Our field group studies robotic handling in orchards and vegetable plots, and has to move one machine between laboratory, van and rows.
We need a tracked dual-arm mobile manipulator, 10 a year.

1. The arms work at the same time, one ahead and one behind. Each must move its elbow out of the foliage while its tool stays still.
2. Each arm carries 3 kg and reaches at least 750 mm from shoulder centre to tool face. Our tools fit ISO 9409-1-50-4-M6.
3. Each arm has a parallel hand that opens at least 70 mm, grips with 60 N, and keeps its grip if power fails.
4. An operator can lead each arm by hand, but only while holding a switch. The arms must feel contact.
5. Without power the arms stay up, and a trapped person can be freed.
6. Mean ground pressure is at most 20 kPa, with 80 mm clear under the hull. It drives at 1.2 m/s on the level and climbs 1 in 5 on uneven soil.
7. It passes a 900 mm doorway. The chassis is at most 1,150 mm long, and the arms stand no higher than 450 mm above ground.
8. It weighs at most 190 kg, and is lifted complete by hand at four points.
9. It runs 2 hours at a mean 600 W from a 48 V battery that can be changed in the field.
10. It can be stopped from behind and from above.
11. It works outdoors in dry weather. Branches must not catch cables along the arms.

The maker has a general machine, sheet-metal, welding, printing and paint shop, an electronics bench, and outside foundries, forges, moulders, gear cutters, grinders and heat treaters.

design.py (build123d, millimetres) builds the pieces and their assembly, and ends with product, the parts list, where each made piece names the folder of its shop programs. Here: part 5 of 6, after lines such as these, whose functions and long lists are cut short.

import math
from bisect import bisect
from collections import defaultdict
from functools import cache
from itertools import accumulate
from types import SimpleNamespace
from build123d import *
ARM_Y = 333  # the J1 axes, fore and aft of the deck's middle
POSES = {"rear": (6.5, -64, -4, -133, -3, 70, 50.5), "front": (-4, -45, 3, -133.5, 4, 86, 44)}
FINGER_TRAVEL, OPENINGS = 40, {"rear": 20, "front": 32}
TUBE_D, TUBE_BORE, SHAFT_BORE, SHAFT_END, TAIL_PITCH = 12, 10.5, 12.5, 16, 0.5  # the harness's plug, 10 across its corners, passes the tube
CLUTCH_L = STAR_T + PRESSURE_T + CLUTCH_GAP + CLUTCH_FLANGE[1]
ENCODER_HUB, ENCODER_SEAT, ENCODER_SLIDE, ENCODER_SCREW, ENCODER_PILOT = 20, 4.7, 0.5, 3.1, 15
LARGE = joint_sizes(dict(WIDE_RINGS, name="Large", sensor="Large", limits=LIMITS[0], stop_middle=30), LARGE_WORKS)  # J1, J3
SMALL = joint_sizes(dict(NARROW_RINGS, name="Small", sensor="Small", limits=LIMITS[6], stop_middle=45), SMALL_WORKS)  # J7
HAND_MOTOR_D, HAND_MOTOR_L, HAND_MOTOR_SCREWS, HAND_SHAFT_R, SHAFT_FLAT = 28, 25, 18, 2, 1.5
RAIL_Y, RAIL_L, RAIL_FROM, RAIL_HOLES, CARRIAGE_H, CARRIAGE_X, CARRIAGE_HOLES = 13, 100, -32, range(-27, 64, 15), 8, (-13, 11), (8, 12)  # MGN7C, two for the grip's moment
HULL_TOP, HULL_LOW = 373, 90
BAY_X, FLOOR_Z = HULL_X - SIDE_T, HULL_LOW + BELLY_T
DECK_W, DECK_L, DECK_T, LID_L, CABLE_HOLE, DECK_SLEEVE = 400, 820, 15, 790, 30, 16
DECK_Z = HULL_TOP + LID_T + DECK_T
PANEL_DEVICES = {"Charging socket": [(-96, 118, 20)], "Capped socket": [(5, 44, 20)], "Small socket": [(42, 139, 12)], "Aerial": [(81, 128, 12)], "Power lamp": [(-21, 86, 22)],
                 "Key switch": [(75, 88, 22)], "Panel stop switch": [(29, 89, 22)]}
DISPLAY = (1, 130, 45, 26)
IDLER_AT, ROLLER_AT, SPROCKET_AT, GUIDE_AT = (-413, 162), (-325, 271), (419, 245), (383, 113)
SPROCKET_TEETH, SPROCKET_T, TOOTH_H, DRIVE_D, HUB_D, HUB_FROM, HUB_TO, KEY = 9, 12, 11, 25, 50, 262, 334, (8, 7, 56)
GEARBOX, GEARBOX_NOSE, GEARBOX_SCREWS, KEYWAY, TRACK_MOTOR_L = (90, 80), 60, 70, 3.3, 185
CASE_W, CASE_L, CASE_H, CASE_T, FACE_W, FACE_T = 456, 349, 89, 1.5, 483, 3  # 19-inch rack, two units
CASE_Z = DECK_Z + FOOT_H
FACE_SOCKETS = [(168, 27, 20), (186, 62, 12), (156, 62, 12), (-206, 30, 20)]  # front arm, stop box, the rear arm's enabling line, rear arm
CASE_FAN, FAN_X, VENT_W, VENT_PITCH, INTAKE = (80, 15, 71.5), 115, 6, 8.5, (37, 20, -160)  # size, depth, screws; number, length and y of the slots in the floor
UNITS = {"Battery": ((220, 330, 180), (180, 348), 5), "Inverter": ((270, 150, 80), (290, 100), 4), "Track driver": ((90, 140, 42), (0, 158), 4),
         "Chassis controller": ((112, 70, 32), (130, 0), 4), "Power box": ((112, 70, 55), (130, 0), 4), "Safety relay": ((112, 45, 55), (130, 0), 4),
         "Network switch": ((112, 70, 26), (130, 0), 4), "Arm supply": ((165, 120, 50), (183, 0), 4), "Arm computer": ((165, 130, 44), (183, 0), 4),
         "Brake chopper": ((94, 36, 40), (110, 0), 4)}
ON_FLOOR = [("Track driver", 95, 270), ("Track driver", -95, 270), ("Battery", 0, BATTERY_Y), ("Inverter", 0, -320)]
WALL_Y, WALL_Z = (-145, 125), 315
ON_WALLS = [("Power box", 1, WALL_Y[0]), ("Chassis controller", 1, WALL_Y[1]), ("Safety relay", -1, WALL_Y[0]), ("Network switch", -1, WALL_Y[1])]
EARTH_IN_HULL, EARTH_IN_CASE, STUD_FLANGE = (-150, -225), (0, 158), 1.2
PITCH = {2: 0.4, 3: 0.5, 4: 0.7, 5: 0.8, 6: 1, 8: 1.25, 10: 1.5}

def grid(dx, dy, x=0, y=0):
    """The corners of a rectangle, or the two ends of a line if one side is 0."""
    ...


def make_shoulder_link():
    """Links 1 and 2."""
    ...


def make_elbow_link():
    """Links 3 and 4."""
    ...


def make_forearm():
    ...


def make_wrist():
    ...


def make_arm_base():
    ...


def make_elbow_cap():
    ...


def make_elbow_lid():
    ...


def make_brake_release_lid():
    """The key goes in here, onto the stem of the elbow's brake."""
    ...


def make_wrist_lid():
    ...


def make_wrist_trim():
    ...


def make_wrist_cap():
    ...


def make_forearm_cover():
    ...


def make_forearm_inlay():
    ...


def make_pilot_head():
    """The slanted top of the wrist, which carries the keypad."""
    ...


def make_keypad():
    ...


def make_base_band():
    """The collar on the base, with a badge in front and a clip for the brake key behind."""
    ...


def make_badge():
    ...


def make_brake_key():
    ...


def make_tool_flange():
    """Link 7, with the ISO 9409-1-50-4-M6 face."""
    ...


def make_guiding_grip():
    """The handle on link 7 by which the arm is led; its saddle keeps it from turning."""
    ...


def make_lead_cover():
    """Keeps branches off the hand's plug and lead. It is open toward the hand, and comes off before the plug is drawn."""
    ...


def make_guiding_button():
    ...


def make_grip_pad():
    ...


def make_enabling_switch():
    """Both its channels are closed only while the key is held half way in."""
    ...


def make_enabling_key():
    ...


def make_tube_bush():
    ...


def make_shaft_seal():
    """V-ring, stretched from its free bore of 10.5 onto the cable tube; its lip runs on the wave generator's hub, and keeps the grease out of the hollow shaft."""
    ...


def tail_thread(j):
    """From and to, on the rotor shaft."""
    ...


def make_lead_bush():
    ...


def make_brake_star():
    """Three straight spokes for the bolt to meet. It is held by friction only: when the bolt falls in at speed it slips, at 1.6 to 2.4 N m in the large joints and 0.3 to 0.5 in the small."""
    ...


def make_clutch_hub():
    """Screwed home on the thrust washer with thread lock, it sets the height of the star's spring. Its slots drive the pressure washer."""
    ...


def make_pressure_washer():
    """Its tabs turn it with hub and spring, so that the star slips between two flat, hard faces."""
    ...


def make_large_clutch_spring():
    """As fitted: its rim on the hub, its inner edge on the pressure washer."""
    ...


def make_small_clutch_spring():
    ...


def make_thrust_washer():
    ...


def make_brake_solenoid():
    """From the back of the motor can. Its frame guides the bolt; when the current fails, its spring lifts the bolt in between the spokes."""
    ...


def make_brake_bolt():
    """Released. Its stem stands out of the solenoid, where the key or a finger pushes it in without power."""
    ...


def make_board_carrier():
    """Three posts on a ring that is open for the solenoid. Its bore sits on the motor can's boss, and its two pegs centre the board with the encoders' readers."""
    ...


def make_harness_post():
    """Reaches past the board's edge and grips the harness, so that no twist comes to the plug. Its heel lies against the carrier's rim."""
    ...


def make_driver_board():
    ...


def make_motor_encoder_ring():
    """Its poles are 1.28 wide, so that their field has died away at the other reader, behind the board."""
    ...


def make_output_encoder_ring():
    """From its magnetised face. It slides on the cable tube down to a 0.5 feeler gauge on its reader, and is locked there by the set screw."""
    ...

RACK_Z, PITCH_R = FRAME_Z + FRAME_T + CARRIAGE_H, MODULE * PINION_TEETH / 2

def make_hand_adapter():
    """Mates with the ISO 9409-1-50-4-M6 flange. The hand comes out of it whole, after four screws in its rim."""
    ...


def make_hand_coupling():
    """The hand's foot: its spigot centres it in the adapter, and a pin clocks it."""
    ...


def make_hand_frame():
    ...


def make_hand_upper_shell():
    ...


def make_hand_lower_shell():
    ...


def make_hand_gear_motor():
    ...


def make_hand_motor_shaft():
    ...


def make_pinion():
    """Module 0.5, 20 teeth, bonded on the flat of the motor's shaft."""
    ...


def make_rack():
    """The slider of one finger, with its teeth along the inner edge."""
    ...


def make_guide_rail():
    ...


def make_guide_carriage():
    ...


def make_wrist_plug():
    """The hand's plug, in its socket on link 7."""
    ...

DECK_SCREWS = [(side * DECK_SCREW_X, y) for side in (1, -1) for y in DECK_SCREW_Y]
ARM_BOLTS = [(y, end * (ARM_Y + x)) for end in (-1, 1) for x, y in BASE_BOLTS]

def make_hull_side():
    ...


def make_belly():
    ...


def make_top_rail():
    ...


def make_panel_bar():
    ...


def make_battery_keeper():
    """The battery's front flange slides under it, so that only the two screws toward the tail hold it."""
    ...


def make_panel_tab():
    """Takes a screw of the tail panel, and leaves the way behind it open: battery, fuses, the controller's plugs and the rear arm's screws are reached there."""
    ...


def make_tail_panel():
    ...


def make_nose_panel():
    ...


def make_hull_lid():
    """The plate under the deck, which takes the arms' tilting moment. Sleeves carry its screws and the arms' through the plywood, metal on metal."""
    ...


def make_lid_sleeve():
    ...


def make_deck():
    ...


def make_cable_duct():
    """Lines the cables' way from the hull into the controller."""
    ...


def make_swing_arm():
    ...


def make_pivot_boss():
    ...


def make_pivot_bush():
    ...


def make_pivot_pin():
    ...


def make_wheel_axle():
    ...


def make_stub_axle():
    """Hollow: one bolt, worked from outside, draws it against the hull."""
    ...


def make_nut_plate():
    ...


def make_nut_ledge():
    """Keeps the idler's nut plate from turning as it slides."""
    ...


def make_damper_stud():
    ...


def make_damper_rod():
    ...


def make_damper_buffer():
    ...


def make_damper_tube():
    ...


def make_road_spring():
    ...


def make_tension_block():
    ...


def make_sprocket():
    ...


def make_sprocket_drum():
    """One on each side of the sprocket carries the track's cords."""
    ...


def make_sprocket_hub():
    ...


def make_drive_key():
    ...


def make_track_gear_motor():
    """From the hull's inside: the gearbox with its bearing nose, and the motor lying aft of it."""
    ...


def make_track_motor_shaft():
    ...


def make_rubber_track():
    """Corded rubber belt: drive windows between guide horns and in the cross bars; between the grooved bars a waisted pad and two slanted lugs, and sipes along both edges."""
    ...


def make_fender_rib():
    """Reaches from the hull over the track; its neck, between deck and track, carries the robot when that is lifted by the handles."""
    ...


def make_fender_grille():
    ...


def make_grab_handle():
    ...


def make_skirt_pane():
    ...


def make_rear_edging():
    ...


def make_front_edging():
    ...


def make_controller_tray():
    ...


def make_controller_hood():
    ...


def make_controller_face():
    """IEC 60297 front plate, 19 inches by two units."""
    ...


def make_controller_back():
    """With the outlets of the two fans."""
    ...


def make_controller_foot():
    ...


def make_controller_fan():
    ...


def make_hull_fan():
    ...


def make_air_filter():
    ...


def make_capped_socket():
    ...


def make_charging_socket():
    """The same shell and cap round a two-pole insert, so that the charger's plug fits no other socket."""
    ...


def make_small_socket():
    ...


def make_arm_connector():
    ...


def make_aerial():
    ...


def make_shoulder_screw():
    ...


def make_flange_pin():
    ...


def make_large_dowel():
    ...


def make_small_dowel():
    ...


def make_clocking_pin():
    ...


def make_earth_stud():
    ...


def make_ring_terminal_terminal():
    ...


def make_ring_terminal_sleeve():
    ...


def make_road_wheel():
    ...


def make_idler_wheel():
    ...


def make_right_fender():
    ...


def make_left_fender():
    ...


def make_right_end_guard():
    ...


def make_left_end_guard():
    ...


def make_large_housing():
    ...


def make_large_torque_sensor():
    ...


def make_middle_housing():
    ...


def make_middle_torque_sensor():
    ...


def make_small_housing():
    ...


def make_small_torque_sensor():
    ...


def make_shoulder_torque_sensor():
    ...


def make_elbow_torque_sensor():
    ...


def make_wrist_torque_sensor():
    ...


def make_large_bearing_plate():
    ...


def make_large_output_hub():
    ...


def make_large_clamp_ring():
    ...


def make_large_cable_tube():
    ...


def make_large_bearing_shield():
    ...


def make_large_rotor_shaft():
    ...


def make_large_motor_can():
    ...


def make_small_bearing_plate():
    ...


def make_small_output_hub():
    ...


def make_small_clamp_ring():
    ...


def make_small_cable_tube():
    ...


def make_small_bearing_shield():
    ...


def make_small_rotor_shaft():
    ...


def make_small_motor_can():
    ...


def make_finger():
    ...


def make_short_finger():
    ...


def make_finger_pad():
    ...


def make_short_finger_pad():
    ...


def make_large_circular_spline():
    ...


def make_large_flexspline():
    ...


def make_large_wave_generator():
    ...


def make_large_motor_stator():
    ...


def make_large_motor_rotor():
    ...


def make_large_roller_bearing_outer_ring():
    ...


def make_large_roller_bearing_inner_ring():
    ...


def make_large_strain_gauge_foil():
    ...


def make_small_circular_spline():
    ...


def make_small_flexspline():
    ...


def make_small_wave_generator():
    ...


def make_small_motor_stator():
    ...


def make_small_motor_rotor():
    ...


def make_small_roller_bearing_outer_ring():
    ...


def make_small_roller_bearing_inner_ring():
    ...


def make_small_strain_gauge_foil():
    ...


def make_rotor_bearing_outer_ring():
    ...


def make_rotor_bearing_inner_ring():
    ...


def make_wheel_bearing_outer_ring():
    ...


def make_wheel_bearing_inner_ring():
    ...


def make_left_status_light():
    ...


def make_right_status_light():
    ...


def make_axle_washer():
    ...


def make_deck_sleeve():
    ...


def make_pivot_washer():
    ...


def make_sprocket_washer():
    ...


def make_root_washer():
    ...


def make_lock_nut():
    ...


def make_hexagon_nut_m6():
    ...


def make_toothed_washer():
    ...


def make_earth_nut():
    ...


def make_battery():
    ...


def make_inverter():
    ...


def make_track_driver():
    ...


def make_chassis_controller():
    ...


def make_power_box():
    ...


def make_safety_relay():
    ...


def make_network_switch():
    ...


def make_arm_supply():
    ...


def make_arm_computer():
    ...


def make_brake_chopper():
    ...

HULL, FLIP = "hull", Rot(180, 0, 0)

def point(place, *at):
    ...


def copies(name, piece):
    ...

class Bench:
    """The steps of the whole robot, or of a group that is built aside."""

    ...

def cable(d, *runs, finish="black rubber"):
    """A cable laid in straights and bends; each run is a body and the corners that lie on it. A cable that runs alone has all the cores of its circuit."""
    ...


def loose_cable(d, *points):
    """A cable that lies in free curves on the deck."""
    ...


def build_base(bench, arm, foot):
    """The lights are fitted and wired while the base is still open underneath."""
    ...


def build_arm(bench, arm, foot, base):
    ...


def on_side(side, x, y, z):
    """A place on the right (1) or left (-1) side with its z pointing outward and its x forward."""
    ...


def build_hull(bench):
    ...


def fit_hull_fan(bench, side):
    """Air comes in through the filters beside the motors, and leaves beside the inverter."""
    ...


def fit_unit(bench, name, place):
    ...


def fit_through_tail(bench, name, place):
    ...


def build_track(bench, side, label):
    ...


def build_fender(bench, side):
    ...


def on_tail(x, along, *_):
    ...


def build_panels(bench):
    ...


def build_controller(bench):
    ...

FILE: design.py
def lay_cables():
    run = lambda d, *points: cable(d, (HULL, points))
    behind = lambda piece, k, depth: [point(on_tail(*PANEL_DEVICES[piece][k]), 0, 0, -z) for z in (depth, depth + 22)]
    battery, inverter, driver = (FLOOR_Z + UNITS[name][0][2] for name in ("Battery", "Inverter", "Track driver"))
    motor_y, motor_z, inner = SPROCKET_AT[0] - GEARBOX[0] / 2 - TRACK_MOTOR_L, SPROCKET_AT[1], CASE_L / 2 + FACE_T - 14
    for k in (-1, 1):  # the two poles
        run(8, (60, -120 + 12 * k, battery), (60, -120 + 12 * k, 305), (118, -120 + 12 * k, 305))  # battery to power box
        run(6, (135, -180 + 4 * k, 280), (135, -180 + 4 * k, 215 - 4 * k), (135, -257, 215 - 4 * k), (60 + 4 * k, -257, 215 - 4 * k), (60 + 4 * k, -257, inverter))  # to the inverter
        run(4.5, (155 + 3 * k, -110, 280), (155 + 3 * k, -110, 170), (140 + 3 * k, 165, 170), (110 + 3 * k, 165, 115), (110 + 3 * k, 200, 115))  # to the right driver
        run(4.5, (133, -130 - 3 * k, 280), (133, -130 - 3 * k, 195 - 3 * k), (133, 145, 195 - 3 * k), (-110, 160, 115 - 3 * k), (-110, 200, 115 - 3 * k))  # to the left driver
        run(1.2, (165 + k, -198, 280), (165 + k, -198, 255))  # 24 V to the two fans
        run(1.2, (124, -201, 284 + k), (124, -212 + k, 284 + k), (124, -212 + k, 346), (-160, -212 + k, 346), (-160, -212 + k, 255))
    for side in (1, -1):  # phases, brake and encoder of a track motor
        run(9, (side * 62, 212, driver), (side * 62, 212, 172), (side * 62, 150, motor_z), (side * 131, 150, motor_z), (side * 131, motor_y, motor_z))
    run(4, (141, 150, 300), (20, 150, 300), (20, 270, 120), (50, 270, 120))  # CAN, controller to drivers
    run(4, (50, 310, 115), (-50, 310, 115))
    run(4, (155, -89, 340), (155, 69, 340))  # 24 V to the controller
    run(3, (148, -201, 330), (148, -285, 330), (125, -285, 230), (125, -285, inverter))  # the key switch's line to the inverter's remote input
    run(4, (141, 110, 335), (-147, 110, 335))  # 24 V and Ethernet, controller to network switch
    run(4, (-146, -170, 337.5), (-146, -170, 353), (90, -170, 353), (104, -170, 345), (118, -170, 345))  # 24 V to the safety relay, and its delayed contacts to the contactor
    run(3, (-128, -89, 300), (-128, 150, 300), (-128, 150, 128), (-128, 200, 128))  # its instant contacts to the drivers' stop inputs
    run(3, (-122, -89, 298), (-122, 140, 298), (-122, 140, 215), (80, 172, 215), (80, 172, 128), (80, 200, 128))
    run(4, *behind("Panel stop switch", 0, 40), (-140, -260, 330), (-140, -201, 330))
    run(4, *behind("Key switch", 0, 30), (135, -260, 295), (135, -201, 295))
    lamp = on_tail(*PANEL_DEVICES["Power lamp"][0])
    run(3, point(lamp, 0, -4, -30), point(lamp, 0, -4, -52), (-21, -330, 250), (140, -260, 286), (140, -201, 286))
    run(3, point(lamp, 0, 4, -30), point(lamp, 0, 4, -52), (-130, -260, 305), (-130, -201, 305))  # reset button to the safety relay
    run(3, *[point(on_tail(*DISPLAY), 0, 0, -z) for z in (18, 32)], (135, -260, 340), (135, -201, 340))
    run(6, *behind("Charging socket", 0, 14), (-96, -300, 314), (158, -250, 314), (158, -201, 314))  # charging, through the power box
    run(4, *behind("Capped socket", 0, 14), (60, -330, 215), (114, -230, 290), (114, 90, 290), (141, 90, 290))  # CAN and 24 V for the user
    for k, piece in enumerate(("Small socket", "Aerial")):  # Ethernet and aerial
        run(3, *behind(piece, 0, 14), (40 + 20 * k, -250, 352), (40 + 20 * k, 80, 345), ((-147, 141)[k], 80, 345))
    for side in (1, -1):
        run(6, (side * 20, -257, inverter), (side * 20, -257, 292), (side * 6, 5, 292), (side * 6, 5, 450), (side * 6, 85, 450), (side * 32.5, 85, 450))  # 230 V to an arm's supply
        run(4, (-147, 125 + side * 30, 300), (side * 6, -5, 310), (side * 6, -5, 445), (side * 6, -65, 445), (side * 32.5, -65, 445))  # Ethernet to its computer
        run(6, (side * 115, 25, 445), (side * 115, 20, 445))  # 48 V to its computer and the computer's power switch
        run(4, (side * 66, -98, 466.5), (side * 66, -98, 482), (side * 66, -130, 482), (side * 66, -130, 462.5))  # the arm's side of that switch to its brake chopper
    run(4, (-126, -89, 315), (-126, -60, 315), (0, -9, 325), (0, -9, 480), (-60, 8, 480), (-60, 8, 466.5))  # the safety relay's instant and delayed contacts to the arms' computers
    run(4, (-32.5, -90, 445), (32.5, -90, 445))
    for side, z in grid(2, 2, 0, 451):  # each supply to its fan
        run(1.2, (side * (FAN_X - CASE_FAN[0] / 2), 167, z), (side * 66, 167, z), (side * 66, 145, z))
    for x, z, _ in (FACE_SOCKETS[0], FACE_SOCKETS[3]):  # computers to the arm sockets
        run(6, (x * 0.92, -110, CASE_Z + z), (x, -inner, CASE_Z + z))
    (x, z), (x2, z2) = ((x, CASE_Z + z) for x, z, _ in FACE_SOCKETS[1:3])
    run(4, (x, -inner, z), (x, -120, z), (40, -2, z), (0, -2, z), (0, -2, 335), (-140, -60, 328), (-140, -89, 328))  # the stop box's socket to the safety relay, both channels
    run(3, (x2, -inner, z2), (x2, -145, z2), (100, -114, 494), (-150, -98, 494), (-150, -98, 466.5))  # each enabling line's socket to its arm's computer
    run(3, (-180, inner, 441), (-180, 151, 441), (-180, 151, 498), (150, 8, 498), (150, 8, 466.5))
    run(4, (180, inner, 441), (180, 150, 441), (180, 150, 490), (0, 9.3, 490), (0, 9.3, 330), (-100, 125, 322), (-147, 125, 322))  # the network socket to the switch

    loose_cable(9, (168, -194.5, 448), (170, -225, 448), (205, -266, 440), (251, -248, 425), (292, -171, 425), (323, -63, 440), (327, 29, 470), (277, 119, 522), (190, 215, 522),
                (165, 268, 478), (125, 271, 449), (97, 271, 448))  # front arm
    loose_cable(9, (-206, -194.5, 451), (-204, -222, 452), (-165, -262, 455), (-120, -271, 449), (-97, -271, 448))  # rear arm
    loose_cable(6, (180, 201.5, 441), (181, 225, 440), (195, 290, 412), (240, 305, 401), (300, 284, 400), (352, 204, 400), (345, 107, 398), (280, 64, 397), (205, 31, 410), (120, 20, 405))  # network lead for the user's computer, its end stowed under the controller
    loose_cable(6, (149, -167.5, 520), (153, -196, 519), (152, -239, 490), (127, -285, 440), (97, -345, 410), (54, -396, 416), (-12, -410, 428), (-70, -372, 440), (-104, -312, 438),
                (-140, -292, 428), (-188, -330, 415), (-172, -382, 408), (-130, -400, 404), (-100, -365, 408), (-88, -318, 415))  # the idle adapter's lead, round the rear base
    loose_cable(5, (97, -271, 448), (112, -272, 446), (124, -305, 424), (131, -338, 409), (112, -330, 407), (110, -280, 412), (140, -232, 450), (156, -216, 480), (156, -201.5, 483))  # the rear arm's enabling line
    loose_cable(5, (-97, 271, 448), (-125, 270, 446), (-168, 250, 442), (-180, 220, 441), (-180, 201.5, 441))  # the front arm's
    loose_cable(6, (131, -56.5, 520), (120, -24, 520), (72, -7, 528), (-32, 37, 522), (-105, 83, 514), (-104, 122, 514), (-53, 115, 514), (28, 46, 530), (18, -16, 534), (-26, -72, 522), (-66, -130, 514),
                (-38, -160, 514), (25, -107, 514), (69, -33, 514), (90, 34, 516), (47, 85, 518), (-38, 133, 522), (-74, 147, 527))  # adapter's mains lead
    loose_cable(5, (112.5, 96, 525), (92, 88, 524), (34, 35, 514), (6, -90, 524), (-40, -140, 522), (-95, -90, 513), (-105, 0, 513), (-60, 58, 528), (-6, 70, 513), (60, 40, 524),
                (96, -60, 513), (105, -170, 514), (165, -232, 500), (186, -218, 484), (186, -201.5, 483))  # stop box


def lay_out():
    """Places every copy, and gives the order of assembly."""
    bench, top = Bench("robot"), Bench("deck with the arm bases")
    build_hull(bench)
    for side, label in ((1, "right"), (-1, "left")):
        build_track(bench, side, label)
    for name, x, y in ON_FLOOR[:2]:
        fit_unit(bench, name, Pos(x, y, FLOOR_Z))
    for side in (1, -1):
        fit_hull_fan(bench, side)
    for name, side, y in ON_WALLS:
        fit_unit(bench, name, on_side(side, BAY_X, y, WALL_Z) * FLIP)
    for name, x, y in ON_FLOOR[2:]:
        fit_through_tail(bench, name, Pos(x, y, FLOOR_Z))
    build_panels(bench)
    for side in (1, -1):
        build_fender(bench, side)
    feet = {arm: Pos(0, end * ARM_Y, DECK_Z) * Rot(0, 0, 90 * end) for arm, end in (("rear", -1), ("front", 1))}
    top.put("Hull lid", Pos(0, 0, HULL_TOP))
    top.put("Deck", Pos(0, 0, DECK_Z - DECK_T))
    top.screws("Deck sleeve", Pos(0, 0, DECK_Z - DECK_T), ARM_BOLTS)
    top.screws("Lid sleeve", Pos(0, 0, DECK_Z - DECK_T), DECK_SCREWS)
    bases = {arm: build_base(top, arm, foot) for arm, foot in feet.items()}
    top.screws("Countersunk screw M8x45", Pos(0, 0, HULL_TOP) * FLIP, ARM_BOLTS)
    bench.fit(top, Location())
    bench.screws("Countersunk screw M6x40", Pos(0, 0, DECK_Z), DECK_SCREWS)
    build_controller(bench)
    for arm, foot in feet.items():
        build_arm(bench, arm, foot, bases[arm])
    lay_cables()
    return bench.steps


def arm_move(arm, angles, opening):
    """A move to joint angles as the controller counts them, and to so many millimetres at each finger."""
    return {**{f"{arm} J{k}": to - now for k, (to, now) in enumerate(zip(angles, POSES[arm]), 1)}, arm + " grip": math.degrees((opening - OPENINGS[arm]) / PITCH_R)}


def male(d, pitch, start, end):
    return {"male": True, "d": d, "pitch": pitch, "from": start, "to": end}


def female(d, points, z0, z1, pitch=None):
    return [{"male": False, "d": d, "pitch": pitch or PITCH[d], "from": (x, y, z0), "to": (x, y, z1)} for x, y in points]


PIECES = {
    "Belly": {"folder": "belly", "material": "mild steel S235", "finish": "black paint"},
    "Top rail": {"folder": "top_rail", "material": "mild steel S235", "finish": "black paint"},
    "Panel bar": {"folder": "panel_bar", "material": "mild steel S235", "finish": "black paint"},
    "Fender rib": {"folder": "fender_rib", "material": "structural steel S355", "finish": "black paint"},
    "Damper stud": {"folder": "damper_stud", "material": "mild steel S235", "finish": "black paint"},
    "Tension block": {"folder": "tension_block", "material": "mild steel S235", "finish": "black paint"},
    "Hull lid": {"folder": "hull_lid", "material": "aluminium 6061-T6", "finish": "black paint"},
    "Hull side": {"folder": "hull_side", "material": "structural steel S355", "finish": "black paint"},
    "Swing arm": {"folder": "swing_arm", "material": "structural steel S355", "finish": "black paint"},
    "Pivot boss": {"folder": "pivot_boss", "material": "structural steel S355", "finish": "black paint"},
    "Wheel axle": {"folder": "wheel_axle", "material": "structural steel S355", "finish": "black paint"},
    "Sprocket": {"folder": "sprocket", "material": "structural steel S355", "finish": "black paint"},
    "Sprocket hub": {"folder": "sprocket_hub", "material": "structural steel S355", "finish": "black paint"},
    "Sprocket drum": {"folder": "sprocket_drum", "material": "acetal (POM)", "finish": "black plastic"},
    "Pivot pin": {"folder": "pivot_pin", "material": "steel C45", "finish": "zinc steel"},
    "Stub axle": {"folder": "stub_axle", "material": "steel C45", "finish": "zinc steel"},
    "Tail panel": {"folder": "tail_panel", "material": "steel DC01", "finish": "white paint"},
    "Nose panel": {"folder": "nose_panel", "material": "steel DC01", "finish": "white paint"},
    "Deck": {"folder": "deck", "material": "plywood", "finish": "white paint"},
    "Road wheel": {"folder": "road_wheel", "material": "acetal (POM)", "finish": "black plastic"},
    "Idler wheel": {"folder": "idler_wheel", "material": "acetal (POM)", "finish": "black plastic"},
    "Road spring": {"folder": "road_spring", "material": "spring steel", "finish": "blackened steel"},
    "Right fender": {"folder": "right_fender", "material": "steel DC01", "finish": "white paint"},
    "Left fender": {"folder": "left_fender", "material": "steel DC01", "finish": "white paint"},
    "Right end guard": {"folder": "right_end_guard", "material": "steel DC01", "finish": "black paint"},
    "Left end guard": {"folder": "left_end_guard", "material": "steel DC01", "finish": "black paint"},
    "Fender grille": {"folder": "fender_grille", "material": "PA12", "finish": "black paint"},
    "Grab handle": {"folder": "grab_handle", "material": "structural steel S355", "finish": "black paint"},
    "Skirt pane": {"folder": "skirt_pane", "material": "acrylic", "finish": "black plastic"},
    "Controller tray": {"folder": "controller_tray", "material": "steel DC01", "finish": "black paint"},
    "Controller hood": {"folder": "controller_hood", "material": "steel DC01", "finish": "black paint"},
    "Controller face": {"folder": "controller_face", "material": "mild steel S235", "finish": "black paint"},
    "Controller back": {"folder": "controller_back", "material": "mild steel S235", "finish": "black paint"},
    "Cable duct": {"folder": "cable_duct", "material": "acetal (POM)", "finish": "black plastic"},
    "Controller foot": {"folder": "controller_foot", "material": "acetal (POM)", "finish": "black plastic"},
    "Arm base": {"folder": "arm_base", "material": "aluminium A356", "finish": "white paint"},
    "Shoulder link": {"folder": "shoulder_link", "material": "aluminium A356", "finish": "white paint"},
    "Elbow link": {"folder": "elbow_link", "material": "aluminium A356", "finish": "white paint"},
    "Forearm": {"folder": "forearm", "material": "aluminium A356", "finish": "white paint"},
    "Wrist": {"folder": "wrist", "material": "aluminium A356", "finish": "white paint"},
    "Elbow cap": {"folder": "elbow_cap", "material": "PA12", "finish": "#33363d paint"},
    "Forearm cover": {"folder": "forearm_cover", "material": "PA12", "finish": "#33363d paint"},
    "Wrist cap": {"folder": "wrist_cap", "material": "PA12", "finish": "#33363d paint"},
    "Base band": {"folder": "base_band", "material": "PA12", "finish": "#33363d paint"},
    "Elbow lid": {"folder": "elbow_lid", "material": "PA12", "finish": "white paint"},
    "Brake release lid": {"folder": "brake_release_lid", "material": "PA12", "finish": "white paint"},
    "Wrist lid": {"folder": "wrist_lid", "material": "PA12", "finish": "white paint"},
    "Wrist trim": {"folder": "wrist_trim", "material": "stainless steel 304", "finish": "bright steel"},
    "Forearm inlay": {"folder": "forearm_inlay", "material": "PA12", "finish": "white paint"},
    "Pilot head": {"folder": "pilot_head", "material": "PA12", "finish": "white paint"},
    "Badge": {"folder": "badge", "material": "PA12", "finish": "white paint"},
    "Guiding grip": {"folder": "guiding_grip", "material": "PA12", "finish": "white paint"},
    "Lead cover": {"folder": "lead_cover", "material": "PA12", "finish": "white paint"},
    "Hand upper shell": {"folder": "hand_upper_shell", "material": "PA12", "finish": "white paint"},
    "Hand lower shell": {"folder": "hand_lower_shell", "material": "PA12", "finish": "white paint"},
    "Brake key": {"folder": "brake_key", "material": "PA12", "finish": "#d0203c paint"},
    "Board carrier": {"folder": "board_carrier", "material": "aluminium 6061-T6", "finish": "aluminium"},
    "Harness post": {"folder": "harness_post", "material": "PA12", "finish": "white plastic"},
    "Tool flange": {"folder": "tool_flange", "material": "aluminium 6061-T6", "finish": "aluminium"},
    "Large housing": {"folder": "large_housing", "material": "aluminium 6061-T6", "finish": "aluminium"},
    "Large torque sensor": {"folder": "large_torque_sensor", "material": "aluminium 7075-T6", "finish": "aluminium"},
    "Middle housing": {"folder": "middle_housing", "material": "aluminium 6061-T6", "finish": "aluminium"},
    "Middle torque sensor": {"folder": "middle_torque_sensor", "material": "aluminium 7075-T6", "finish": "aluminium"},
    "Small housing": {"folder": "small_housing", "material": "aluminium 6061-T6", "finish": "aluminium"},
    "Small torque sensor": {"folder": "small_torque_sensor", "material": "aluminium 7075-T6", "finish": "aluminium"},
    "Large bearing plate": {"folder": "large_bearing_plate", "material": "aluminium 7075-T6", "finish": "aluminium"},
    "Large output hub": {"folder": "large_output_hub", "material": "aluminium 7075-T6", "finish": "aluminium"},
    "Large clamp ring": {"folder": "large_clamp_ring", "material": "steel C45", "finish": "steel"},
    "Large cable tube": {"folder": "large_cable_tube", "material": "stainless steel 304", "finish": "bright steel"},
    "Large bearing shield": {"folder": "large_bearing_shield", "material": "aluminium 6061-T6", "finish": "aluminium"},
    "Large rotor shaft": {"folder": "large_rotor_shaft", "material": "aluminium 7075-T6", "finish": "aluminium", "threads": [male(SHAFT_END, TAIL_PITCH, *((0, 0, z) for z in tail_thread(LARGE)))]},
    "Large motor can": {"folder": "large_motor_can", "material": "aluminium 6061-T6", "finish": "aluminium"},
    "Small bearing plate": {"folder": "small_bearing_plate", "material": "aluminium 7075-T6", "finish": "aluminium"},
    "Small output hub": {"folder": "small_output_hub", "material": "aluminium 7075-T6", "finish": "aluminium"},
    "Small clamp ring": {"folder": "small_clamp_ring", "material": "steel C45", "finish": "steel"},
    "Small cable tube": {"folder": "small_cable_tube", "material": "stainless steel 304", "finish": "bright steel"},
    "Small bearing shield": {"folder": "small_bearing_shield", "material": "aluminium 6061-T6", "finish": "aluminium"},
    "Small rotor shaft": {"folder": "small_rotor_shaft", "material": "aluminium 7075-T6", "finish": "aluminium", "threads": [male(SHAFT_END, TAIL_PITCH, *((0, 0, z) for z in tail_thread(SMALL)))]},
    "Small motor can": {"folder": "small_motor_can", "material": "aluminium 6061-T6", "finish": "aluminium"},
    "Brake star": {"folder": "brake_star", "material": "alloy steel 42CrMo4", "finish": "steel"},
    "Clutch hub": {"folder": "clutch_hub", "material": "steel C45", "finish": "steel", "threads": female(SHAFT_END, [(0, 0)], 0, CLUTCH_L, TAIL_PITCH)},
    "Pressure washer": {"folder": "pressure_washer", "material": "spring steel", "finish": "blackened steel"},
    "Driver board": {"folder": "driver_board", "material": "FR4", "finish": "green"},
    "Hand adapter": {"folder": "hand_adapter", "material": "aluminium 6061-T6", "finish": "aluminium"},
    "Hand coupling": {"folder": "hand_coupling", "material": "aluminium 6061-T6", "finish": "aluminium"},
    "Hand frame": {"folder": "hand_frame", "material": "aluminium 6061-T6", "finish": "aluminium"},
    "Finger": {"folder": "finger", "material": "aluminium 6061-T6", "finish": "aluminium"},
    "Short finger": {"folder": "short_finger", "material": "aluminium 6061-T6", "finish": "aluminium"},
    "Rack": {"folder": "rack", "material": "brass C360", "finish": "brass"},
    "Pinion": {"folder": "pinion", "material": "steel C45", "finish": "steel"},
    "Finger pad": {"folder": "finger_pad", "material": "rubber NBR", "finish": "black rubber"},
    "Short finger pad": {"folder": "short_finger_pad", "material": "rubber NBR", "finish": "black rubber"},
    "Panel tab": {"folder": "panel_tab", "material": "mild steel S235", "finish": "black paint"},
    "Battery keeper": {"folder": "battery_keeper", "material": "mild steel S235", "finish": "black paint"},
    "Nut plate": {"folder": "nut_plate", "material": "mild steel S235", "finish": "black paint"},
    "Nut ledge": {"folder": "nut_ledge", "material": "mild steel S235", "finish": "black paint"},
    "Lid sleeve": {"folder": "lid_sleeve", "material": "free-cutting steel 11SMnPb30", "finish": "zinc steel"},
    "Shoulder torque sensor": {"folder": "shoulder_torque_sensor", "material": "aluminium 7075-T6", "finish": "aluminium"},
    "Elbow torque sensor": {"folder": "elbow_torque_sensor", "material": "aluminium 7075-T6", "finish": "aluminium"},
    "Wrist torque sensor": {"folder": "wrist_torque_sensor", "material": "aluminium 7075-T6", "finish": "aluminium"},
    "Large circular spline": {"bought": "strain wave reducer, hollow high-torque cup component set 25, 100 to 1, 87 N m", "material": "cast iron", "finish": "grey steel", "grams": 190},
    "Large flexspline": {"bought": "strain wave reducer, hollow high-torque cup component set 25, 100 to 1, 87 N m", "material": "alloy steel", "finish": "bright steel", "grams": 84},
    "Large wave generator": {"bought": "strain wave reducer, hollow high-torque cup component set 25, 100 to 1, 87 N m", "material": "bearing steel", "finish": "bright steel", "grams": 126},
    "Large motor stator": {"bought": "frameless torque motor 70 x 18, bore 40, 1.25 N m, 48 V", "material": "laminated silicon steel, copper", "finish": "copper", "grams": 270},
    "Large motor rotor": {"bought": "frameless torque motor 70 x 18, bore 40, 1.25 N m, 48 V", "material": "steel ring with neodymium magnets", "finish": "nickel", "grams": 112},
    "Large roller bearing outer ring": {"bought": "crossed roller bearing 50 x 80 x 13, sealed, split outer ring, 20.9 kN", "material": "bearing steel", "finish": "bright steel", "grams": 150},
    "Large roller bearing inner ring": {"bought": "crossed roller bearing 50 x 80 x 13, sealed, split outer ring, 20.9 kN", "material": "bearing steel", "finish": "bright steel", "grams": 120},
    "Large strain gauge foil": {"bought": "strain gauge bridge 350 ohm on a six-finger foil, 76 across", "material": "polyimide foil", "finish": "#c8821e plastic", "grams": 0.7},
    "Small circular spline": {"bought": "strain wave reducer, hollow cup component set 17, 100 to 1, 24 N m", "material": "cast iron", "finish": "grey steel", "grams": 65},
    "Small flexspline": {"bought": "strain wave reducer, hollow cup component set 17, 100 to 1, 24 N m", "material": "alloy steel", "finish": "bright steel", "grams": 30},
    "Small wave generator": {"bought": "strain wave reducer, hollow cup component set 17, 100 to 1, 24 N m", "material": "bearing steel", "finish": "bright steel", "grams": 45},
    "Small motor stator": {"bought": "frameless torque motor 50 x 8, bore 26, 0.25 N m, 48 V", "material": "laminated silicon steel, copper", "finish": "copper", "grams": 70},
    "Small motor rotor": {"bought": "frameless torque motor 50 x 8, bore 26, 0.25 N m, 48 V", "material": "steel ring with neodymium magnets", "finish": "nickel", "grams": 32},
    "Small roller bearing outer ring": {"bought": "crossed roller bearing 30 x 55 x 10, sealed, split outer ring, 8.36 kN", "material": "bearing steel", "finish": "bright steel", "grams": 68},
    "Small roller bearing inner ring": {"bought": "crossed roller bearing 30 x 55 x 10, sealed, split outer ring, 8.36 kN", "material": "bearing steel", "finish": "bright steel", "grams": 52},
    "Small strain gauge foil": {"bought": "strain gauge bridge 350 ohm on a six-finger foil, 54 across", "material": "polyimide foil", "finish": "#c8821e plastic", "grams": 0.3},
    "Rotor bearing outer ring": {"bought": "BEARING 6803"},
    "Rotor bearing inner ring": {"bought": "BEARING 6803"},
    "Wheel bearing outer ring": {"bought": "BEARING 6004"},
    "Wheel bearing inner ring": {"bought": "BEARING 6004"},
    "Brake solenoid": {"bought": "brake solenoid 24 V 2 W on a two-hole foot, with spring-set locking bolt, stroke 2.5, and push stem for release by hand", "material": "steel, copper", "finish": "zinc steel", "grams": 17},
    "Brake bolt": {"bought": "brake solenoid 24 V 2 W on a two-hole foot, with spring-set locking bolt, stroke 2.5, and push stem for release by hand", "material": "free-cutting steel", "finish": "bright steel", "grams": 2.8},
    "Large clutch spring": {"bought": "disc spring DIN 2093 C, 35.5 x 18.3 x 0.9, 2.05 free, 760 N at 1.4", "material": "spring steel", "finish": "blackened steel", "grams": 5},
    "Small clutch spring": {"bought": "nested wave spring washer 18.3 x 24, two turns of 0.36 strip, three waves, 2.4 free, 160 N at 1.4", "material": "spring steel", "finish": "blackened steel", "grams": 1.1},
    "Thrust washer": {"bought": "hardened support washer DIN 988 S 16 x 22 x 1.2", "material": "spring steel", "finish": "bright steel", "grams": 1.7},
    "Lead bush": {"bought": "flanged insulating bush 4 x 5 x 3", "material": "PA6", "finish": "black plastic", "grams": 0.1},
    "Tube bush": {"bought": "thin-walled dry-running polymer bush 12 x 13 x 6", "material": "acetal with PTFE", "finish": "#e0d090 plastic", "grams": 0.2},
    "Shaft seal": {"bought": "V-ring seal V-12A, NBR", "material": "rubber NBR", "finish": "black rubber", "grams": 0.5},
    "Motor encoder ring": {"bought": "magnetic encoder ring 30, bore 15, absolute, nonius tracks of 32 and 31 pole pairs, on a steel back", "material": "bonded ferrite, steel", "finish": "dark grey", "grams": 4},
    "Output encoder ring": {"bought": "magnetic encoder ring 30 on a steel hub, bore 12, absolute, nonius tracks of 32 and 31 pole pairs", "material": "bonded ferrite, steel", "finish": "dark grey", "grams": 12,
                            "threads": [{"male": False, "d": 3, "pitch": PITCH[3], "from": (ENCODER_HUB / 2, 0, -ENCODER_SCREW), "to": (TUBE_D / 2, 0, -ENCODER_SCREW)}]},
    "Keypad": {"bought": "CAN keypad 5 V, round, 68 across, nine keys, with its controller and three inputs for outside keys", "material": "polyester on ABS", "finish": "#3c4452 plastic", "grams": 14},
    "Grip pad": {"bought": "pressure-sensing key pad 28 x 18", "material": "rubber", "finish": "black rubber", "grams": 3},
    "Enabling switch": {"bought": "three-position enabling switch 28 x 18, two channels, momentary with return spring, 24 V", "material": "PBT", "finish": "black plastic", "grams": 6},
    "Enabling key": {"bought": "three-position enabling switch 28 x 18, two channels, momentary with return spring, 24 V", "material": "PBT", "finish": "black plastic", "grams": 2},
    "Guiding button": {"bought": "pressure-sensing key pad, round, 12 across", "material": "rubber", "finish": "#28304a rubber", "grams": 0.6},
    "Left status light": {"bought": "flexible LED strip 7 x 60, 12 V 0.2 W, self-adhesive", "material": "silicone", "finish": "#dcdcd6 plastic", "grams": 0.8},
    "Right status light": {"bought": "flexible LED strip 7 x 60, 12 V 0.2 W, self-adhesive", "material": "silicone", "finish": "#dcdcd6 plastic", "grams": 0.8},
    "Wrist plug": {"bought": "M8 plug in its panel socket, 4 poles, 60 V DC, 4 A, for 0.14 to 0.5 mm2", "material": "PA6, brass", "finish": "black plastic", "grams": 9, "threads": [male(8, 1, (0, 0, 0), (0, 0, -8))]},
    "Flange pin": {"bought": "ISO2338 6x16"},
    "Large dowel": {"bought": "hardened dowel pin ISO 8734 4 x 28", "material": "hardened steel", "finish": "bright steel", "grams": 2.8},
    "Small dowel": {"bought": "hardened dowel pin ISO 8734 3 x 24", "material": "hardened steel", "finish": "bright steel", "grams": 1.3},
    "Clocking pin": {"bought": "hardened dowel pin ISO 8734 3 x 6", "material": "hardened steel", "finish": "bright steel", "grams": 0.33},
    "Hand gear motor": {"bought": "brushless servo gear motor 28 x 25 with encoder, CAN driver and spring brake, 48 V, 0.7 N m, 95 rpm", "material": "steel", "finish": "blackened steel", "grams": 103, "threads": female(3, grid(HAND_MOTOR_SCREWS, 0), 0, -5.5)},
    "Hand motor shaft": {"bought": "brushless servo gear motor 28 x 25 with encoder, CAN driver and spring brake, 48 V, 0.7 N m, 95 rpm", "material": "steel", "finish": "bright steel", "grams": 3},
    "Guide rail": {"bought": "profile rail MGN7 x 100 with two carriages MGN7C", "material": "stainless steel", "finish": "bright steel", "grams": 22},
    "Guide carriage": {"bought": "profile rail MGN7 x 100 with two carriages MGN7C", "material": "stainless steel", "finish": "bright steel", "grams": 10, "threads": female(2, grid(*CARRIAGE_HOLES), CARRIAGE_H, CARRIAGE_H - 2.5)},
    "Track gear motor": {"bought": "brushless gear motor 48 V 650 W with encoder and spring brake, right-angle gearbox 15 to 1, 30 N m", "material": "aluminium, steel, copper", "finish": "black paint", "grams": 6400, "threads": female(8, grid(GEARBOX_SCREWS, GEARBOX_SCREWS), 0, -14)},
    "Track motor shaft": {"bought": "brushless gear motor 48 V 650 W with encoder and spring brake, right-angle gearbox 15 to 1, 30 N m", "material": "steel", "finish": "bright steel", "grams": 860, "threads": female(8, [(0, 0)], HUB_TO - BAY_X - 0.5, HUB_TO - BAY_X - 16.5)},
    "Drive key": {"bought": "parallel key DIN 6885 A 8 x 7 x 56", "material": "steel C45", "finish": "bright steel", "grams": 24},
    "Rubber track": {"bought": "rubber track belt 150 wide, 60 mm pitch, 39 links, aramid cords", "material": "rubber", "finish": "#4a4644 rubber", "grams": 8000},
    "Pivot bush": {"bought": "flanged composite bush 20 x 23 x 11.5, flange 30", "material": "steel, bronze with PTFE", "finish": "bronze", "grams": 12},
    "Damper tube": {"bought": "oil damper 148 between eyes, stroke 28, with spring seats and rubber bump and rebound stops", "material": "steel", "finish": "blackened steel", "grams": 110},
    "Damper rod": {"bought": "oil damper 148 between eyes, stroke 28, with spring seats and rubber bump and rebound stops", "material": "steel", "finish": "chrome", "grams": 55},
    "Damper buffer": {"bought": "oil damper 148 between eyes, stroke 28, with spring seats and rubber bump and rebound stops", "material": "rubber", "finish": "black rubber", "grams": 1.5},
    "Shoulder screw": {"bought": "shoulder screw ISO 7379 8 x 12, M6", "material": "alloy steel", "finish": "blackened steel", "grams": 12, "threads": [male(6, 1, (0, 0, 0), (0, 0, -11))]},
    "Axle washer": {"bought": "washer 8.4 x 24 x 2", "material": "steel", "finish": "zinc steel", "grams": 6},
    "Deck sleeve": {"bought": "steel spacer 8.4 x 16 x 15", "material": "steel", "finish": "zinc steel", "grams": 17},
    "Pivot washer": {"bought": "shaft end washer 6.4 x 30 x 3", "material": "steel", "finish": "zinc steel", "grams": 16},
    "Sprocket washer": {"bought": "shaft end washer 8.4 x 36 x 3", "material": "steel", "finish": "zinc steel", "grams": 22},
    "Root washer": {"bought": "heavy washer DIN 6340 M10, 10.5 x 28 x 4, tempered to 350 HV", "material": "steel", "finish": "zinc steel", "grams": 17},
    "Lock nut": {"bought": "ISO4032 M8"},
    "Earth stud": {"bought": "earthing weld stud M5 x 12 with a 10 mm contact flange, steel 4.8, copper plated", "material": "steel", "finish": "copper", "grams": 2.4, "threads": [male(5, 0.8, (0, 0, STUD_FLANGE), (0, 0, 12))]},
    "Ring terminal terminal": {"bought": "crimp ring terminal M5, blue, 1.5-2.5 mm2", "material": "copper, tinned", "finish": "tin", "grams": 0.76},
    "Ring terminal sleeve": {"bought": "crimp ring terminal M5, blue, 1.5-2.5 mm2", "material": "pvc", "finish": "blue plastic", "grams": 0.09},
    "Earth nut": {"bought": "ISO4032 M5"},
    "Toothed washer": {"bought": "toothed lock washer DIN 6797 A 5.3", "material": "spring steel", "finish": "zinc steel", "grams": 0.25},
    "Hexagon nut M6": {"bought": "ISO4032 M6"},
    "Rear edging": {"bought": "edge trim, U section 12 x 7 for 2 mm sheet, 270 long", "material": "soft PVC", "finish": "#c81e32 plastic", "grams": 22},
    "Front edging": {"bought": "edge trim, U section 12 x 7 for 2 mm sheet, 225 long", "material": "soft PVC", "finish": "#c81e32 plastic", "grams": 19},
    "Battery": {"bought": "lithium battery 48 V 30 Ah with protection board and thermistor", "material": "cased electronics", "finish": "dark blue plastic", "grams": 14000},
    "Inverter": {"bought": "sine-wave inverter 48 V to 230 V, 1500 W, fused, with soft start, remote on input and two outlets", "material": "cased electronics", "finish": "aluminium", "grams": 3600},
    "Track driver": {"bought": "brushless servo driver 48 V 40 A, CAN, safe stop input, brake output", "material": "cased electronics", "finish": "aluminium", "grams": 550},
    "Chassis controller": {"bought": "vehicle controller 24 V, CAN and Ethernet, with radio receiver and aerial lead", "material": "cased electronics", "finish": "dark grey plastic", "grams": 220},
    "Power box": {"bought": "power box 48 V: 80 A main fuse, fuse block for six branches, charging diode, 100 A contactor with precharge relay and 22 ohm resistor, 24 V 5 A converter", "material": "cased electronics", "finish": "dark grey plastic", "grams": 700},
    "Safety relay": {"bought": "two-channel safety relay 24 V with manual reset and delayed contacts", "material": "cased electronics", "finish": "yellow plastic", "grams": 210},
    "Network switch": {"bought": "Ethernet switch, five ports, 24 V", "material": "cased electronics", "finish": "grey paint", "grams": 200},
    "Arm supply": {"bought": "enclosed power supply 230 V to 48 V, 600 W", "material": "cased electronics", "finish": "aluminium", "grams": 1300},
    "Arm computer": {"bought": "real-time arm control computer 48 V with safe power switch, stop and enabling inputs and bus terminator", "material": "cased electronics", "finish": "dark grey paint", "grams": 1100},
    "Brake chopper": {"bought": "brake chopper with its resistor, cuts in at 52 V, 5 ohm, 540 W peak, 50 W mean", "material": "cased electronics", "finish": "aluminium", "grams": 220},
    "Controller fan": {"bought": "fan 80 x 15, 48 V 6 W, 24 l/s free, 100 Pa", "material": "PBT", "finish": "black plastic", "grams": 65},
    "Hull fan": {"bought": "fan 80 x 25, 24 V 4 W, IP55", "material": "PBT", "finish": "black plastic", "grams": 85},
    "Air filter": {"bought": "open-cell filter pad 90 x 56 x 10, with self-adhesive rim", "material": "foam", "finish": "black rubber", "grams": 2},
    "Capped socket": {"bought": "circular panel socket M20 with screw cap, 4 poles", "material": "nickel-plated brass", "finish": "grey steel", "grams": 45, "threads": [male(20, 1, (0, 0, 0), (0, 0, -14))]},
    "Charging socket": {"bought": "circular panel socket M20 with screw cap, 2 poles, 20 A", "material": "nickel-plated brass", "finish": "grey steel", "grams": 45, "threads": [male(20, 1, (0, 0, 0), (0, 0, -14))]},
    "Small socket": {"bought": "circular panel socket M12 with its plug", "material": "nickel-plated brass", "finish": "nickel", "grams": 22, "threads": [male(12, 1, (0, 0, 0), (0, 0, -14))]},
    "Aerial": {"bought": "stub aerial 2.4 GHz on an M12 panel foot", "material": "nickel-plated brass", "finish": "nickel", "grams": 30, "threads": [male(12, 1, (0, 0, 0), (0, 0, -14))]},
    "Arm connector": {"bought": "circular hybrid socket M20 with its plug, 48 V 16 A and bus", "material": "nickel-plated brass", "finish": "nickel", "grams": 40, "threads": [male(20, 1, (0, 0, 0), (0, 0, -14))]},
    "Power lamp": {"bought": "lit push button 22 mm, momentary with return spring, 1 NO, white LED, 24 V", "material": "PC", "finish": "white plastic", "grams": 16, "threads": [male(22, 1, (0, 0, 0), (0, 0, -30))]},
    "Reset button": {"bought": "lit push button 22 mm, momentary with return spring, 1 NO, white LED, 24 V", "material": "PC", "finish": "white plastic", "grams": 3},
    "Key switch": {"bought": "key selector switch 22 mm, two positions, latching", "material": "zinc", "finish": "chrome", "grams": 45, "threads": [male(22, 1, (0, 0, 0), (0, 0, -30))]},
    "Switch key": {"bought": "key selector switch 22 mm, two positions, latching", "material": "brass", "finish": "nickel", "grams": 12},
    "Panel stop switch": {"bought": "emergency stop button 22 mm, 30 mm head, latching, twist release, 2 NC", "material": "stainless steel, PA6", "finish": "bright steel", "grams": 50, "threads": [male(22, 1, (0, 0, 0), (0, 0, -40))]},
    "Panel stop button": {"bought": "emergency stop button 22 mm, 30 mm head, latching, twist release, 2 NC", "material": "aluminium", "finish": "#d8324a plastic", "grams": 12},
    "Panel nut M12": {"bought": "panel nut M12 x 1", "material": "brass", "finish": "nickel", "grams": 2, "threads": female(12, [(0, 0)], 0, 3, 1)},
    "Panel nut M20": {"bought": "panel nut M20 x 1", "material": "brass", "finish": "nickel", "grams": 5, "threads": female(20, [(0, 0)], 0, 3, 1)},
    "Panel nut M22": {"bought": "panel nut M22 x 1", "material": "brass", "finish": "nickel", "grams": 6, "threads": female(22, [(0, 0)], 0, 3, 1)},
    "Voltage display": {"bought": "snap-in panel voltmeter 48 x 29, 100 V", "material": "ABS", "finish": "#46506a plastic", "grams": 20},
    "Stop box base": {"bought": "emergency stop station 74 x 74, 36 mm head, latching, twist release, 2 NC", "material": "PC", "finish": "black plastic", "grams": 110},
    "Stop box top": {"bought": "emergency stop station 74 x 74, 36 mm head, latching, twist release, 2 NC", "material": "PC", "finish": "#e6c814 plastic", "grams": 70},
    "Emergency stop button": {"bought": "emergency stop station 74 x 74, 36 mm head, latching, twist release, 2 NC", "material": "PA6", "finish": "#d02828 plastic", "grams": 20},
    "Power adapter": {"bought": "desktop power adapter 230 V to 19 V, 90 W", "material": "PC", "finish": "#c4cad6 plastic", "grams": 260},
    "Mains plug": {"bought": "moulded mains plug, 10 A", "material": "PVC", "finish": "black plastic", "grams": 45},
    "Hexagon bolt M8x16": {"bought": "ISO4017 M8x16"},
    "Hexagon bolt M8x40": {"bought": "ISO4017 M8x40"},
    "Hexagon bolt M8x60": {"bought": "ISO4017 M8x60"},
    "Hexagon bolt M10x180": {"bought": "hexagon bolt ISO 4014 M10x180, 8.8", "material": "steel", "finish": "zinc steel", "grams": 120, "threads": [male(10, 1.5, (0, 0, -148), (0, 0, -180))]},
    "Cap screw M10x20": {"bought": "ISO4762 M10x20"},
    "Button screw M6x12": {"bought": "ISO7380 M6x12", "finish": "zinc steel"},
    "Button screw M4x8": {"bought": "ISO7380 M4x8", "finish": "zinc steel"},
    "Cap screw M5x8": {"bought": "ISO4762 M5x8"},
    "Button screw M4x10": {"bought": "ISO7380 M4x10", "finish": "zinc steel"},
    "Countersunk screw M8x45": {"bought": "ISO10642 M8x45", "finish": "zinc steel"},
    "Countersunk screw M6x40": {"bought": "ISO10642 M6x40", "finish": "zinc steel"},
    "Tapping screw 4.2x13": {"bought": "TAPPING 4.2x13"},
    "Tapping screw 4.2x9.5": {"bought": "TAPPING 4.2x9.5"},
    "Tapping screw 4.8x32": {"bought": "TAPPING 4.8x32"},
    "Countersunk screw M4x10": {"bought": "ISO10642 M4x10", "finish": "zinc steel"},
    "Cap screw M5x40": {"bought": "ISO4762 M5x40"},
    "Button screw M4x20": {"bought": "ISO7380 M4x20", "finish": "zinc steel"},
    "Cap screw M3x8": {"bought": "ISO4762 M3x8"},
    "Set screw M3x4": {"bought": "ISO4026 M3x4"},
    "Countersunk screw M5x12": {"bought": "ISO10642 M5x12", "finish": "zinc steel"},
    "Countersunk screw M3x10": {"bought": "ISO10642 M3x10", "finish": "zinc steel"},
    "Cap screw M3x30": {"bought": "ISO4762 M3x30"},
    "Button screw M3x16": {"bought": "ISO7380 M3x16", "finish": "zinc steel"},
    "Button screw M3x10": {"bought": "ISO7380 M3x10", "finish": "zinc steel"},
    "Countersunk screw M3x12": {"bought": "ISO10642 M3x12", "finish": "zinc steel"},
    "Countersunk screw M3x20": {"bought": "ISO10642 M3x20", "finish": "zinc steel"},
    "Cap screw M5x12": {"bought": "ISO4762 M5x12"},
    "Cap screw M6x20": {"bought": "ISO4762 M6x20"},
    "Cap screw M2x6": {"bought": "ISO4762 M2x6"},
    "Cap screw M4x30": {"bought": "ISO4762 M4x30"},
    "Countersunk screw M2x8": {"bought": "countersunk screw ISO 7046 M2x8", "material": "stainless steel", "finish": "bright steel", "grams": 0.2, "threads": [male(2, 0.4, (0, 0, -1), (0, 0, -8))]},
    "Tapping screw 2.9x16": {"bought": "TAPPING 2.9x16"},
}

if __name__ == "__main__":
    order = lay_out()
    assembly = Compound(children=[
        *copies("Belly", make_belly()),  # Belly
        *copies("Top rail", make_top_rail()),  # Top rail
        *copies("Panel bar", make_panel_bar()),  # Panel bar
        *copies("Fender rib", make_fender_rib()),  # Fender rib
        *copies("Damper stud", make_damper_stud()),  # Damper stud
        *copies("Tension block", make_tension_block()),  # Tension block
        *copies("Hull lid", make_hull_lid()),  # Hull lid
        *copies("Hull side", make_hull_side()),  # Hull side
        *copies("Swing arm", make_swing_arm()),  # Swing arm
        *copies("Pivot boss", make_pivot_boss()),  # Pivot boss
        *copies("Wheel axle", make_wheel_axle()),  # Wheel axle
        *copies("Sprocket", make_sprocket()),  # Sprocket
        *copies("Sprocket hub", make_sprocket_hub()),  # Sprocket hub
        *copies("Sprocket drum", make_sprocket_drum()),  # Sprocket drum
        *copies("Pivot pin", make_pivot_pin()),  # Pivot pin

        *copies("Stub axle", make_stub_axle()),  # Stub axle
        *copies("Tail panel", make_tail_panel()),  # Tail panel
        *copies("Nose panel", make_nose_panel()),  # Nose panel
        *copies("Deck", make_deck()),  # Deck
        *copies("Road wheel", make_road_wheel()),  # Road wheel
        *copies("Idler wheel", make_idler_wheel()),  # Idler wheel
        *copies("Road spring", make_road_spring()),  # Road spring
        *copies("Right fender", make_right_fender()),  # Right fender
        *copies("Left fender", make_left_fender()),  # Left fender
        *copies("Right end guard", make_right_end_guard()),  # Right end guard
        *copies("Left end guard", make_left_end_guard()),  # Left end guard
        *copies("Fender grille", make_fender_grille()),  # Fender grille
        *copies("Grab handle", make_grab_handle()),  # Grab handle
        *copies("Skirt pane", make_skirt_pane()),  # Skirt pane
        *copies("Controller tray", make_controller_tray()),  # Controller tray
        *copies("Controller hood", make_controller_hood()),  # Controller hood
        *copies("Controller face", make_controller_face()),  # Controller face
        *copies("Controller back", make_controller_back()),  # Controller back
        *copies("Cable duct", make_cable_duct()),  # Cable duct
        *copies("Controller foot", make_controller_foot()),  # Controller foot
        *copies("Arm base", make_arm_base()),  # Arm base
        *copies("Shoulder link", make_shoulder_link()),  # Shoulder link
        *copies("Elbow link", make_elbow_link()),  # Elbow link
        *copies("Forearm", make_forearm()),  # Forearm
        *copies("Wrist", make_wrist()),  # Wrist
        *copies("Elbow cap", make_elbow_cap()),  # Elbow cap
        *copies("Forearm cover", make_forearm_cover()),  # Forearm cover
        *copies("Wrist cap", make_wrist_cap()),  # Wrist cap
        *copies("Base band", make_base_band()),  # Base band
        *copies("Elbow lid", make_elbow_lid()),  # Elbow lid
        *copies("Brake release lid", make_brake_release_lid()),  # Brake release lid
        *copies("Wrist lid", make_wrist_lid()),  # Wrist lid
        *copies("Wrist trim", make_wrist_trim()),  # Wrist trim
        *copies("Forearm inlay", make_forearm_inlay()),  # Forearm inlay
        *copies("Pilot head", make_pilot_head()),  # Pilot head
        *copies("Badge", make_badge()),  # Badge
        *copies("Guiding grip", make_guiding_grip()),  # Guiding grip
        *copies("Lead cover", make_lead_cover()),  # Lead cover
        *copies("Hand upper shell", make_hand_upper_shell()),  # Hand upper shell
        *copies("Hand lower shell", make_hand_lower_shell()),  # Hand lower shell
        *copies("Brake key", make_brake_key()),  # Brake key
        *copies("Board carrier", make_board_carrier()),  # Board carrier
        *copies("Harness post", make_harness_post()),  # Harness post
        *copies("Tool flange", make_tool_flange()),  # Tool flange
        *copies("Large housing", make_large_housing()),  # Large housing
        *copies("Large torque sensor", make_large_torque_sensor()),  # Large torque sensor
        *copies("Middle housing", make_middle_housing()),  # Middle housing
        *copies("Middle torque sensor", make_middle_torque_sensor()),  # Middle torque sensor
        *copies("Small housing", make_small_housing()),  # Small housing
        *copies("Small torque sensor", make_small_torque_sensor()),  # Small torque sensor
        *copies("Large bearing plate", make_large_bearing_plate()),  # Large bearing plate
        *copies("Large output hub", make_large_output_hub()),  # Large output hub
        *copies("Large clamp ring", make_large_clamp_ring()),  # Large clamp ring
        *copies("Large cable tube", make_large_cable_tube()),  # Large cable tube
        *copies("Large bearing shield", make_large_bearing_shield()),  # Large bearing shield
        *copies("Large rotor shaft", make_large_rotor_shaft()),  # Large rotor shaft
        *copies("Large motor can", make_large_motor_can()),  # Large motor can
        *copies("Small bearing plate", make_small_bearing_plate()),  # Small bearing plate
        *copies("Small output hub", make_small_output_hub()),  # Small output hub
        *copies("Small clamp ring", make_small_clamp_ring()),  # Small clamp ring
        *copies("Small cable tube", make_small_cable_tube()),  # Small cable tube
        *copies("Small bearing shield", make_small_bearing_shield()),  # Small bearing shield
        *copies("Small rotor shaft", make_small_rotor_shaft()),  # Small rotor shaft
        *copies("Small motor can", make_small_motor_can()),  # Small motor can
        *copies("Brake star", make_brake_star()),  # Brake star
        *copies("Clutch hub", make_clutch_hub()),  # Clutch hub
        *copies("Pressure washer", make_pressure_washer()),  # Pressure washer
        *copies("Driver board", make_driver_board()),  # Driver board
        *copies("Hand adapter", make_hand_adapter()),  # Hand adapter
        *copies("Hand coupling", make_hand_coupling()),  # Hand coupling
        *copies("Hand frame", make_hand_frame()),  # Hand frame
        *copies("Finger", make_finger()),  # Finger
        *copies("Short finger", make_short_finger()),  # Short finger
        *copies("Rack", make_rack()),  # Rack
        *copies("Pinion", make_pinion()),  # Pinion
        *copies("Finger pad", make_finger_pad()),  # Finger pad
        *copies("Short finger pad", make_short_finger_pad()),  # Short finger pad
        *copies("Panel tab", make_panel_tab()),  # Panel tab
        *copies("Battery keeper", make_battery_keeper()),  # Battery keeper
        *copies("Nut plate", make_nut_plate()),  # Nut plate
        *copies("Nut ledge", make_nut_ledge()),  # Nut ledge
        *copies("Lid sleeve", make_lid_sleeve()),  # Lid sleeve
        *copies("Shoulder torque sensor", make_shoulder_torque_sensor()),  # Shoulder torque sensor
        *copies("Elbow torque sensor", make_elbow_torque_sensor()),  # Elbow torque sensor
        *copies("Wrist torque sensor", make_wrist_torque_sensor()),  # Wrist torque sensor
        *copies("Large circular spline", make_large_circular_spline()),  # Large circular spline
        *copies("Large flexspline", make_large_flexspline()),  # Large flexspline
        *copies("Large wave generator", make_large_wave_generator()),  # Large wave generator
        *copies("Large motor stator", make_large_motor_stator()),  # Large motor stator
        *copies("Large motor rotor", make_large_motor_rotor()),  # Large motor rotor
        *copies("Large roller bearing outer ring", make_large_roller_bearing_outer_ring()),  # Large roller bearing outer ring
        *copies("Large roller bearing inner ring", make_large_roller_bearing_inner_ring()),  # Large roller bearing inner ring
        *copies("Large strain gauge foil", make_large_strain_gauge_foil()),  # Large strain gauge foil
        *copies("Small circular spline", make_small_circular_spline()),  # Small circular spline
        *copies("Small flexspline", make_small_flexspline()),  # Small flexspline
        *copies("Small wave generator", make_small_wave_generator()),  # Small wave generator
        *copies("Small motor stator", make_small_motor_stator()),  # Small motor stator
        *copies("Small motor rotor", make_small_motor_rotor()),  # Small motor rotor
        *copies("Small roller bearing outer ring", make_small_roller_bearing_outer_ring()),  # Small roller bearing outer ring
        *copies("Small roller bearing inner ring", make_small_roller_bearing_inner_ring()),  # Small roller bearing inner ring
        *copies("Small strain gauge foil", make_small_strain_gauge_foil()),  # Small strain gauge foil
        *copies("Rotor bearing outer ring", make_rotor_bearing_outer_ring()),  # Rotor bearing outer ring
        *copies("Rotor bearing inner ring", make_rotor_bearing_inner_ring()),  # Rotor bearing inner ring
        *copies("Wheel bearing outer ring", make_wheel_bearing_outer_ring()),  # Wheel bearing outer ring
        *copies("Wheel bearing inner ring", make_wheel_bearing_inner_ring()),  # Wheel bearing inner ring
        *copies("Brake solenoid", make_brake_solenoid()),  # Brake solenoid
        *copies("Brake bolt", make_brake_bolt()),  # Brake bolt
        *copies("Large clutch spring", make_large_clutch_spring()),  # Large clutch spring
        *copies("Small clutch spring", make_small_clutch_spring()),  # Small clutch spring
        *copies("Thrust washer", make_thrust_washer()),  # Thrust washer
        *copies("Lead bush", make_lead_bush()),  # Lead bush
        *copies("Tube bush", make_tube_bush()),  # Tube bush
        *copies("Shaft seal", make_shaft_seal()),  # Shaft seal
        *copies("Motor encoder ring", make_motor_encoder_ring()),  # Motor encoder ring
        *copies("Output encoder ring", make_output_encoder_ring()),  # Output encoder ring
        *copies("Keypad", make_keypad()),  # Keypad
        *copies("Grip pad", make_grip_pad()),  # Grip pad
        *copies("Enabling switch", make_enabling_switch()),  # Enabling switch
        *copies("Enabling key", make_enabling_key()),  # Enabling key
        *copies("Guiding button", make_guiding_button()),  # Guiding button
        *copies("Left status light", make_left_status_light()),  # Left status light
        *copies("Right status light", make_right_status_light()),  # Right status light
        *copies("Wrist plug", make_wrist_plug()),  # Wrist plug
        *copies("Flange pin", make_flange_pin()),  # Flange pin
        *copies("Large dowel", make_large_dowel()),  # Large dowel
        *copies("Small dowel", make_small_dowel()),  # Small dowel
        *copies("Clocking pin", make_clocking_pin()),  # Clocking pin
        *copies("Hand gear motor", make_hand_gear_motor()),  # Hand gear motor
        *copies("Hand motor shaft", make_hand_motor_shaft()),  # Hand motor shaft
        *copies("Guide rail", make_guide_rail()),  # Guide rail
        *copies("Guide carriage", make_guide_carriage()),  # Guide carriage
        *copies("Track gear motor", make_track_gear_motor()),  # Track gear motor
        *copies("Track motor shaft", make_track_motor_shaft()),  # Track motor shaft
        *copies("Drive key", make_drive_key()),  # Drive key
        *copies("Rubber track", make_rubber_track()),  # Rubber track
        *copies("Pivot bush", make_pivot_bush()),  # Pivot bush
        *copies("Damper tube", make_damper_tube()),  # Damper tube
        *copies("Damper rod", make_damper_rod()),  # Damper rod
        *copies("Damper buffer", make_damper_buffer()),  # Damper buffer
        *copies("Shoulder screw", make_shoulder_screw()),  # Shoulder screw
        *copies("Axle washer", make_axle_washer()),  # Axle washer
        *copies("Deck sleeve", make_deck_sleeve()),  # Deck sleeve
        *copies("Pivot washer", make_pivot_washer()),  # Pivot washer
        *copies("Sprocket washer", make_sprocket_washer()),  # Sprocket washer
        *copies("Root washer", make_root_washer()),  # Root washer
        *copies("Lock nut", make_lock_nut()),  # Lock nut
        *copies("Earth stud", make_earth_stud()),  # Earth stud
        *copies("Ring terminal terminal", make_ring_terminal_terminal()),  # Ring terminal terminal
        *copies("Ring terminal sleeve", make_ring_terminal_sleeve()),  # Ring terminal sleeve
        *copies("Earth nut", make_earth_nut()),  # Earth nut
        *copies("Toothed washer", make_toothed_washer()),  # Toothed washer
        *copies("Hexagon nut M6", make_hexagon_nut_m6()),  # Hexagon nut M6
        *copies("Rear edging", make_rear_edging()),  # Rear edging
        *copies("Front edging", make_front_edging()),  # Front edging
        *copies("Battery", make_battery()),  # Battery
        *copies("Inverter", make_inverter()),  # Inverter
        *copies("Track driver", make_track_driver()),  # Track driver
        *copies("Chassis controller", make_chassis_controller()),  # Chassis controller
        *copies("Power box", make_power_box()),  # Power box
        *copies("Safety relay", make_safety_relay()),  # Safety relay
        *copies("Network switch", make_network_switch()),  # Network switch
        *copies("Arm supply", make_arm_supply()),  # Arm supply
        *copies("Arm computer", make_arm_computer()),  # Arm computer
        *copies("Brake chopper", make_brake_chopper()),  # Brake chopper
        *copies("Controller fan", make_controller_fan()),  # Controller fan
        *copies("Hull fan", make_hull_fan()),  # Hull fan
        *copies("Air filter", make_air_filter()),  # Air filter
        *copies("Capped socket", make_capped_socket()),  # Capped socket
        *copies("Charging socket", make_charging_socket()),  # Charging socket
        *copies("Small socket", make_small_socket()),  # Small socket
        *copies("Aerial", make_aerial()),  # Aerial
        *copies("Arm connector", make_arm_connector()),  # Arm connector
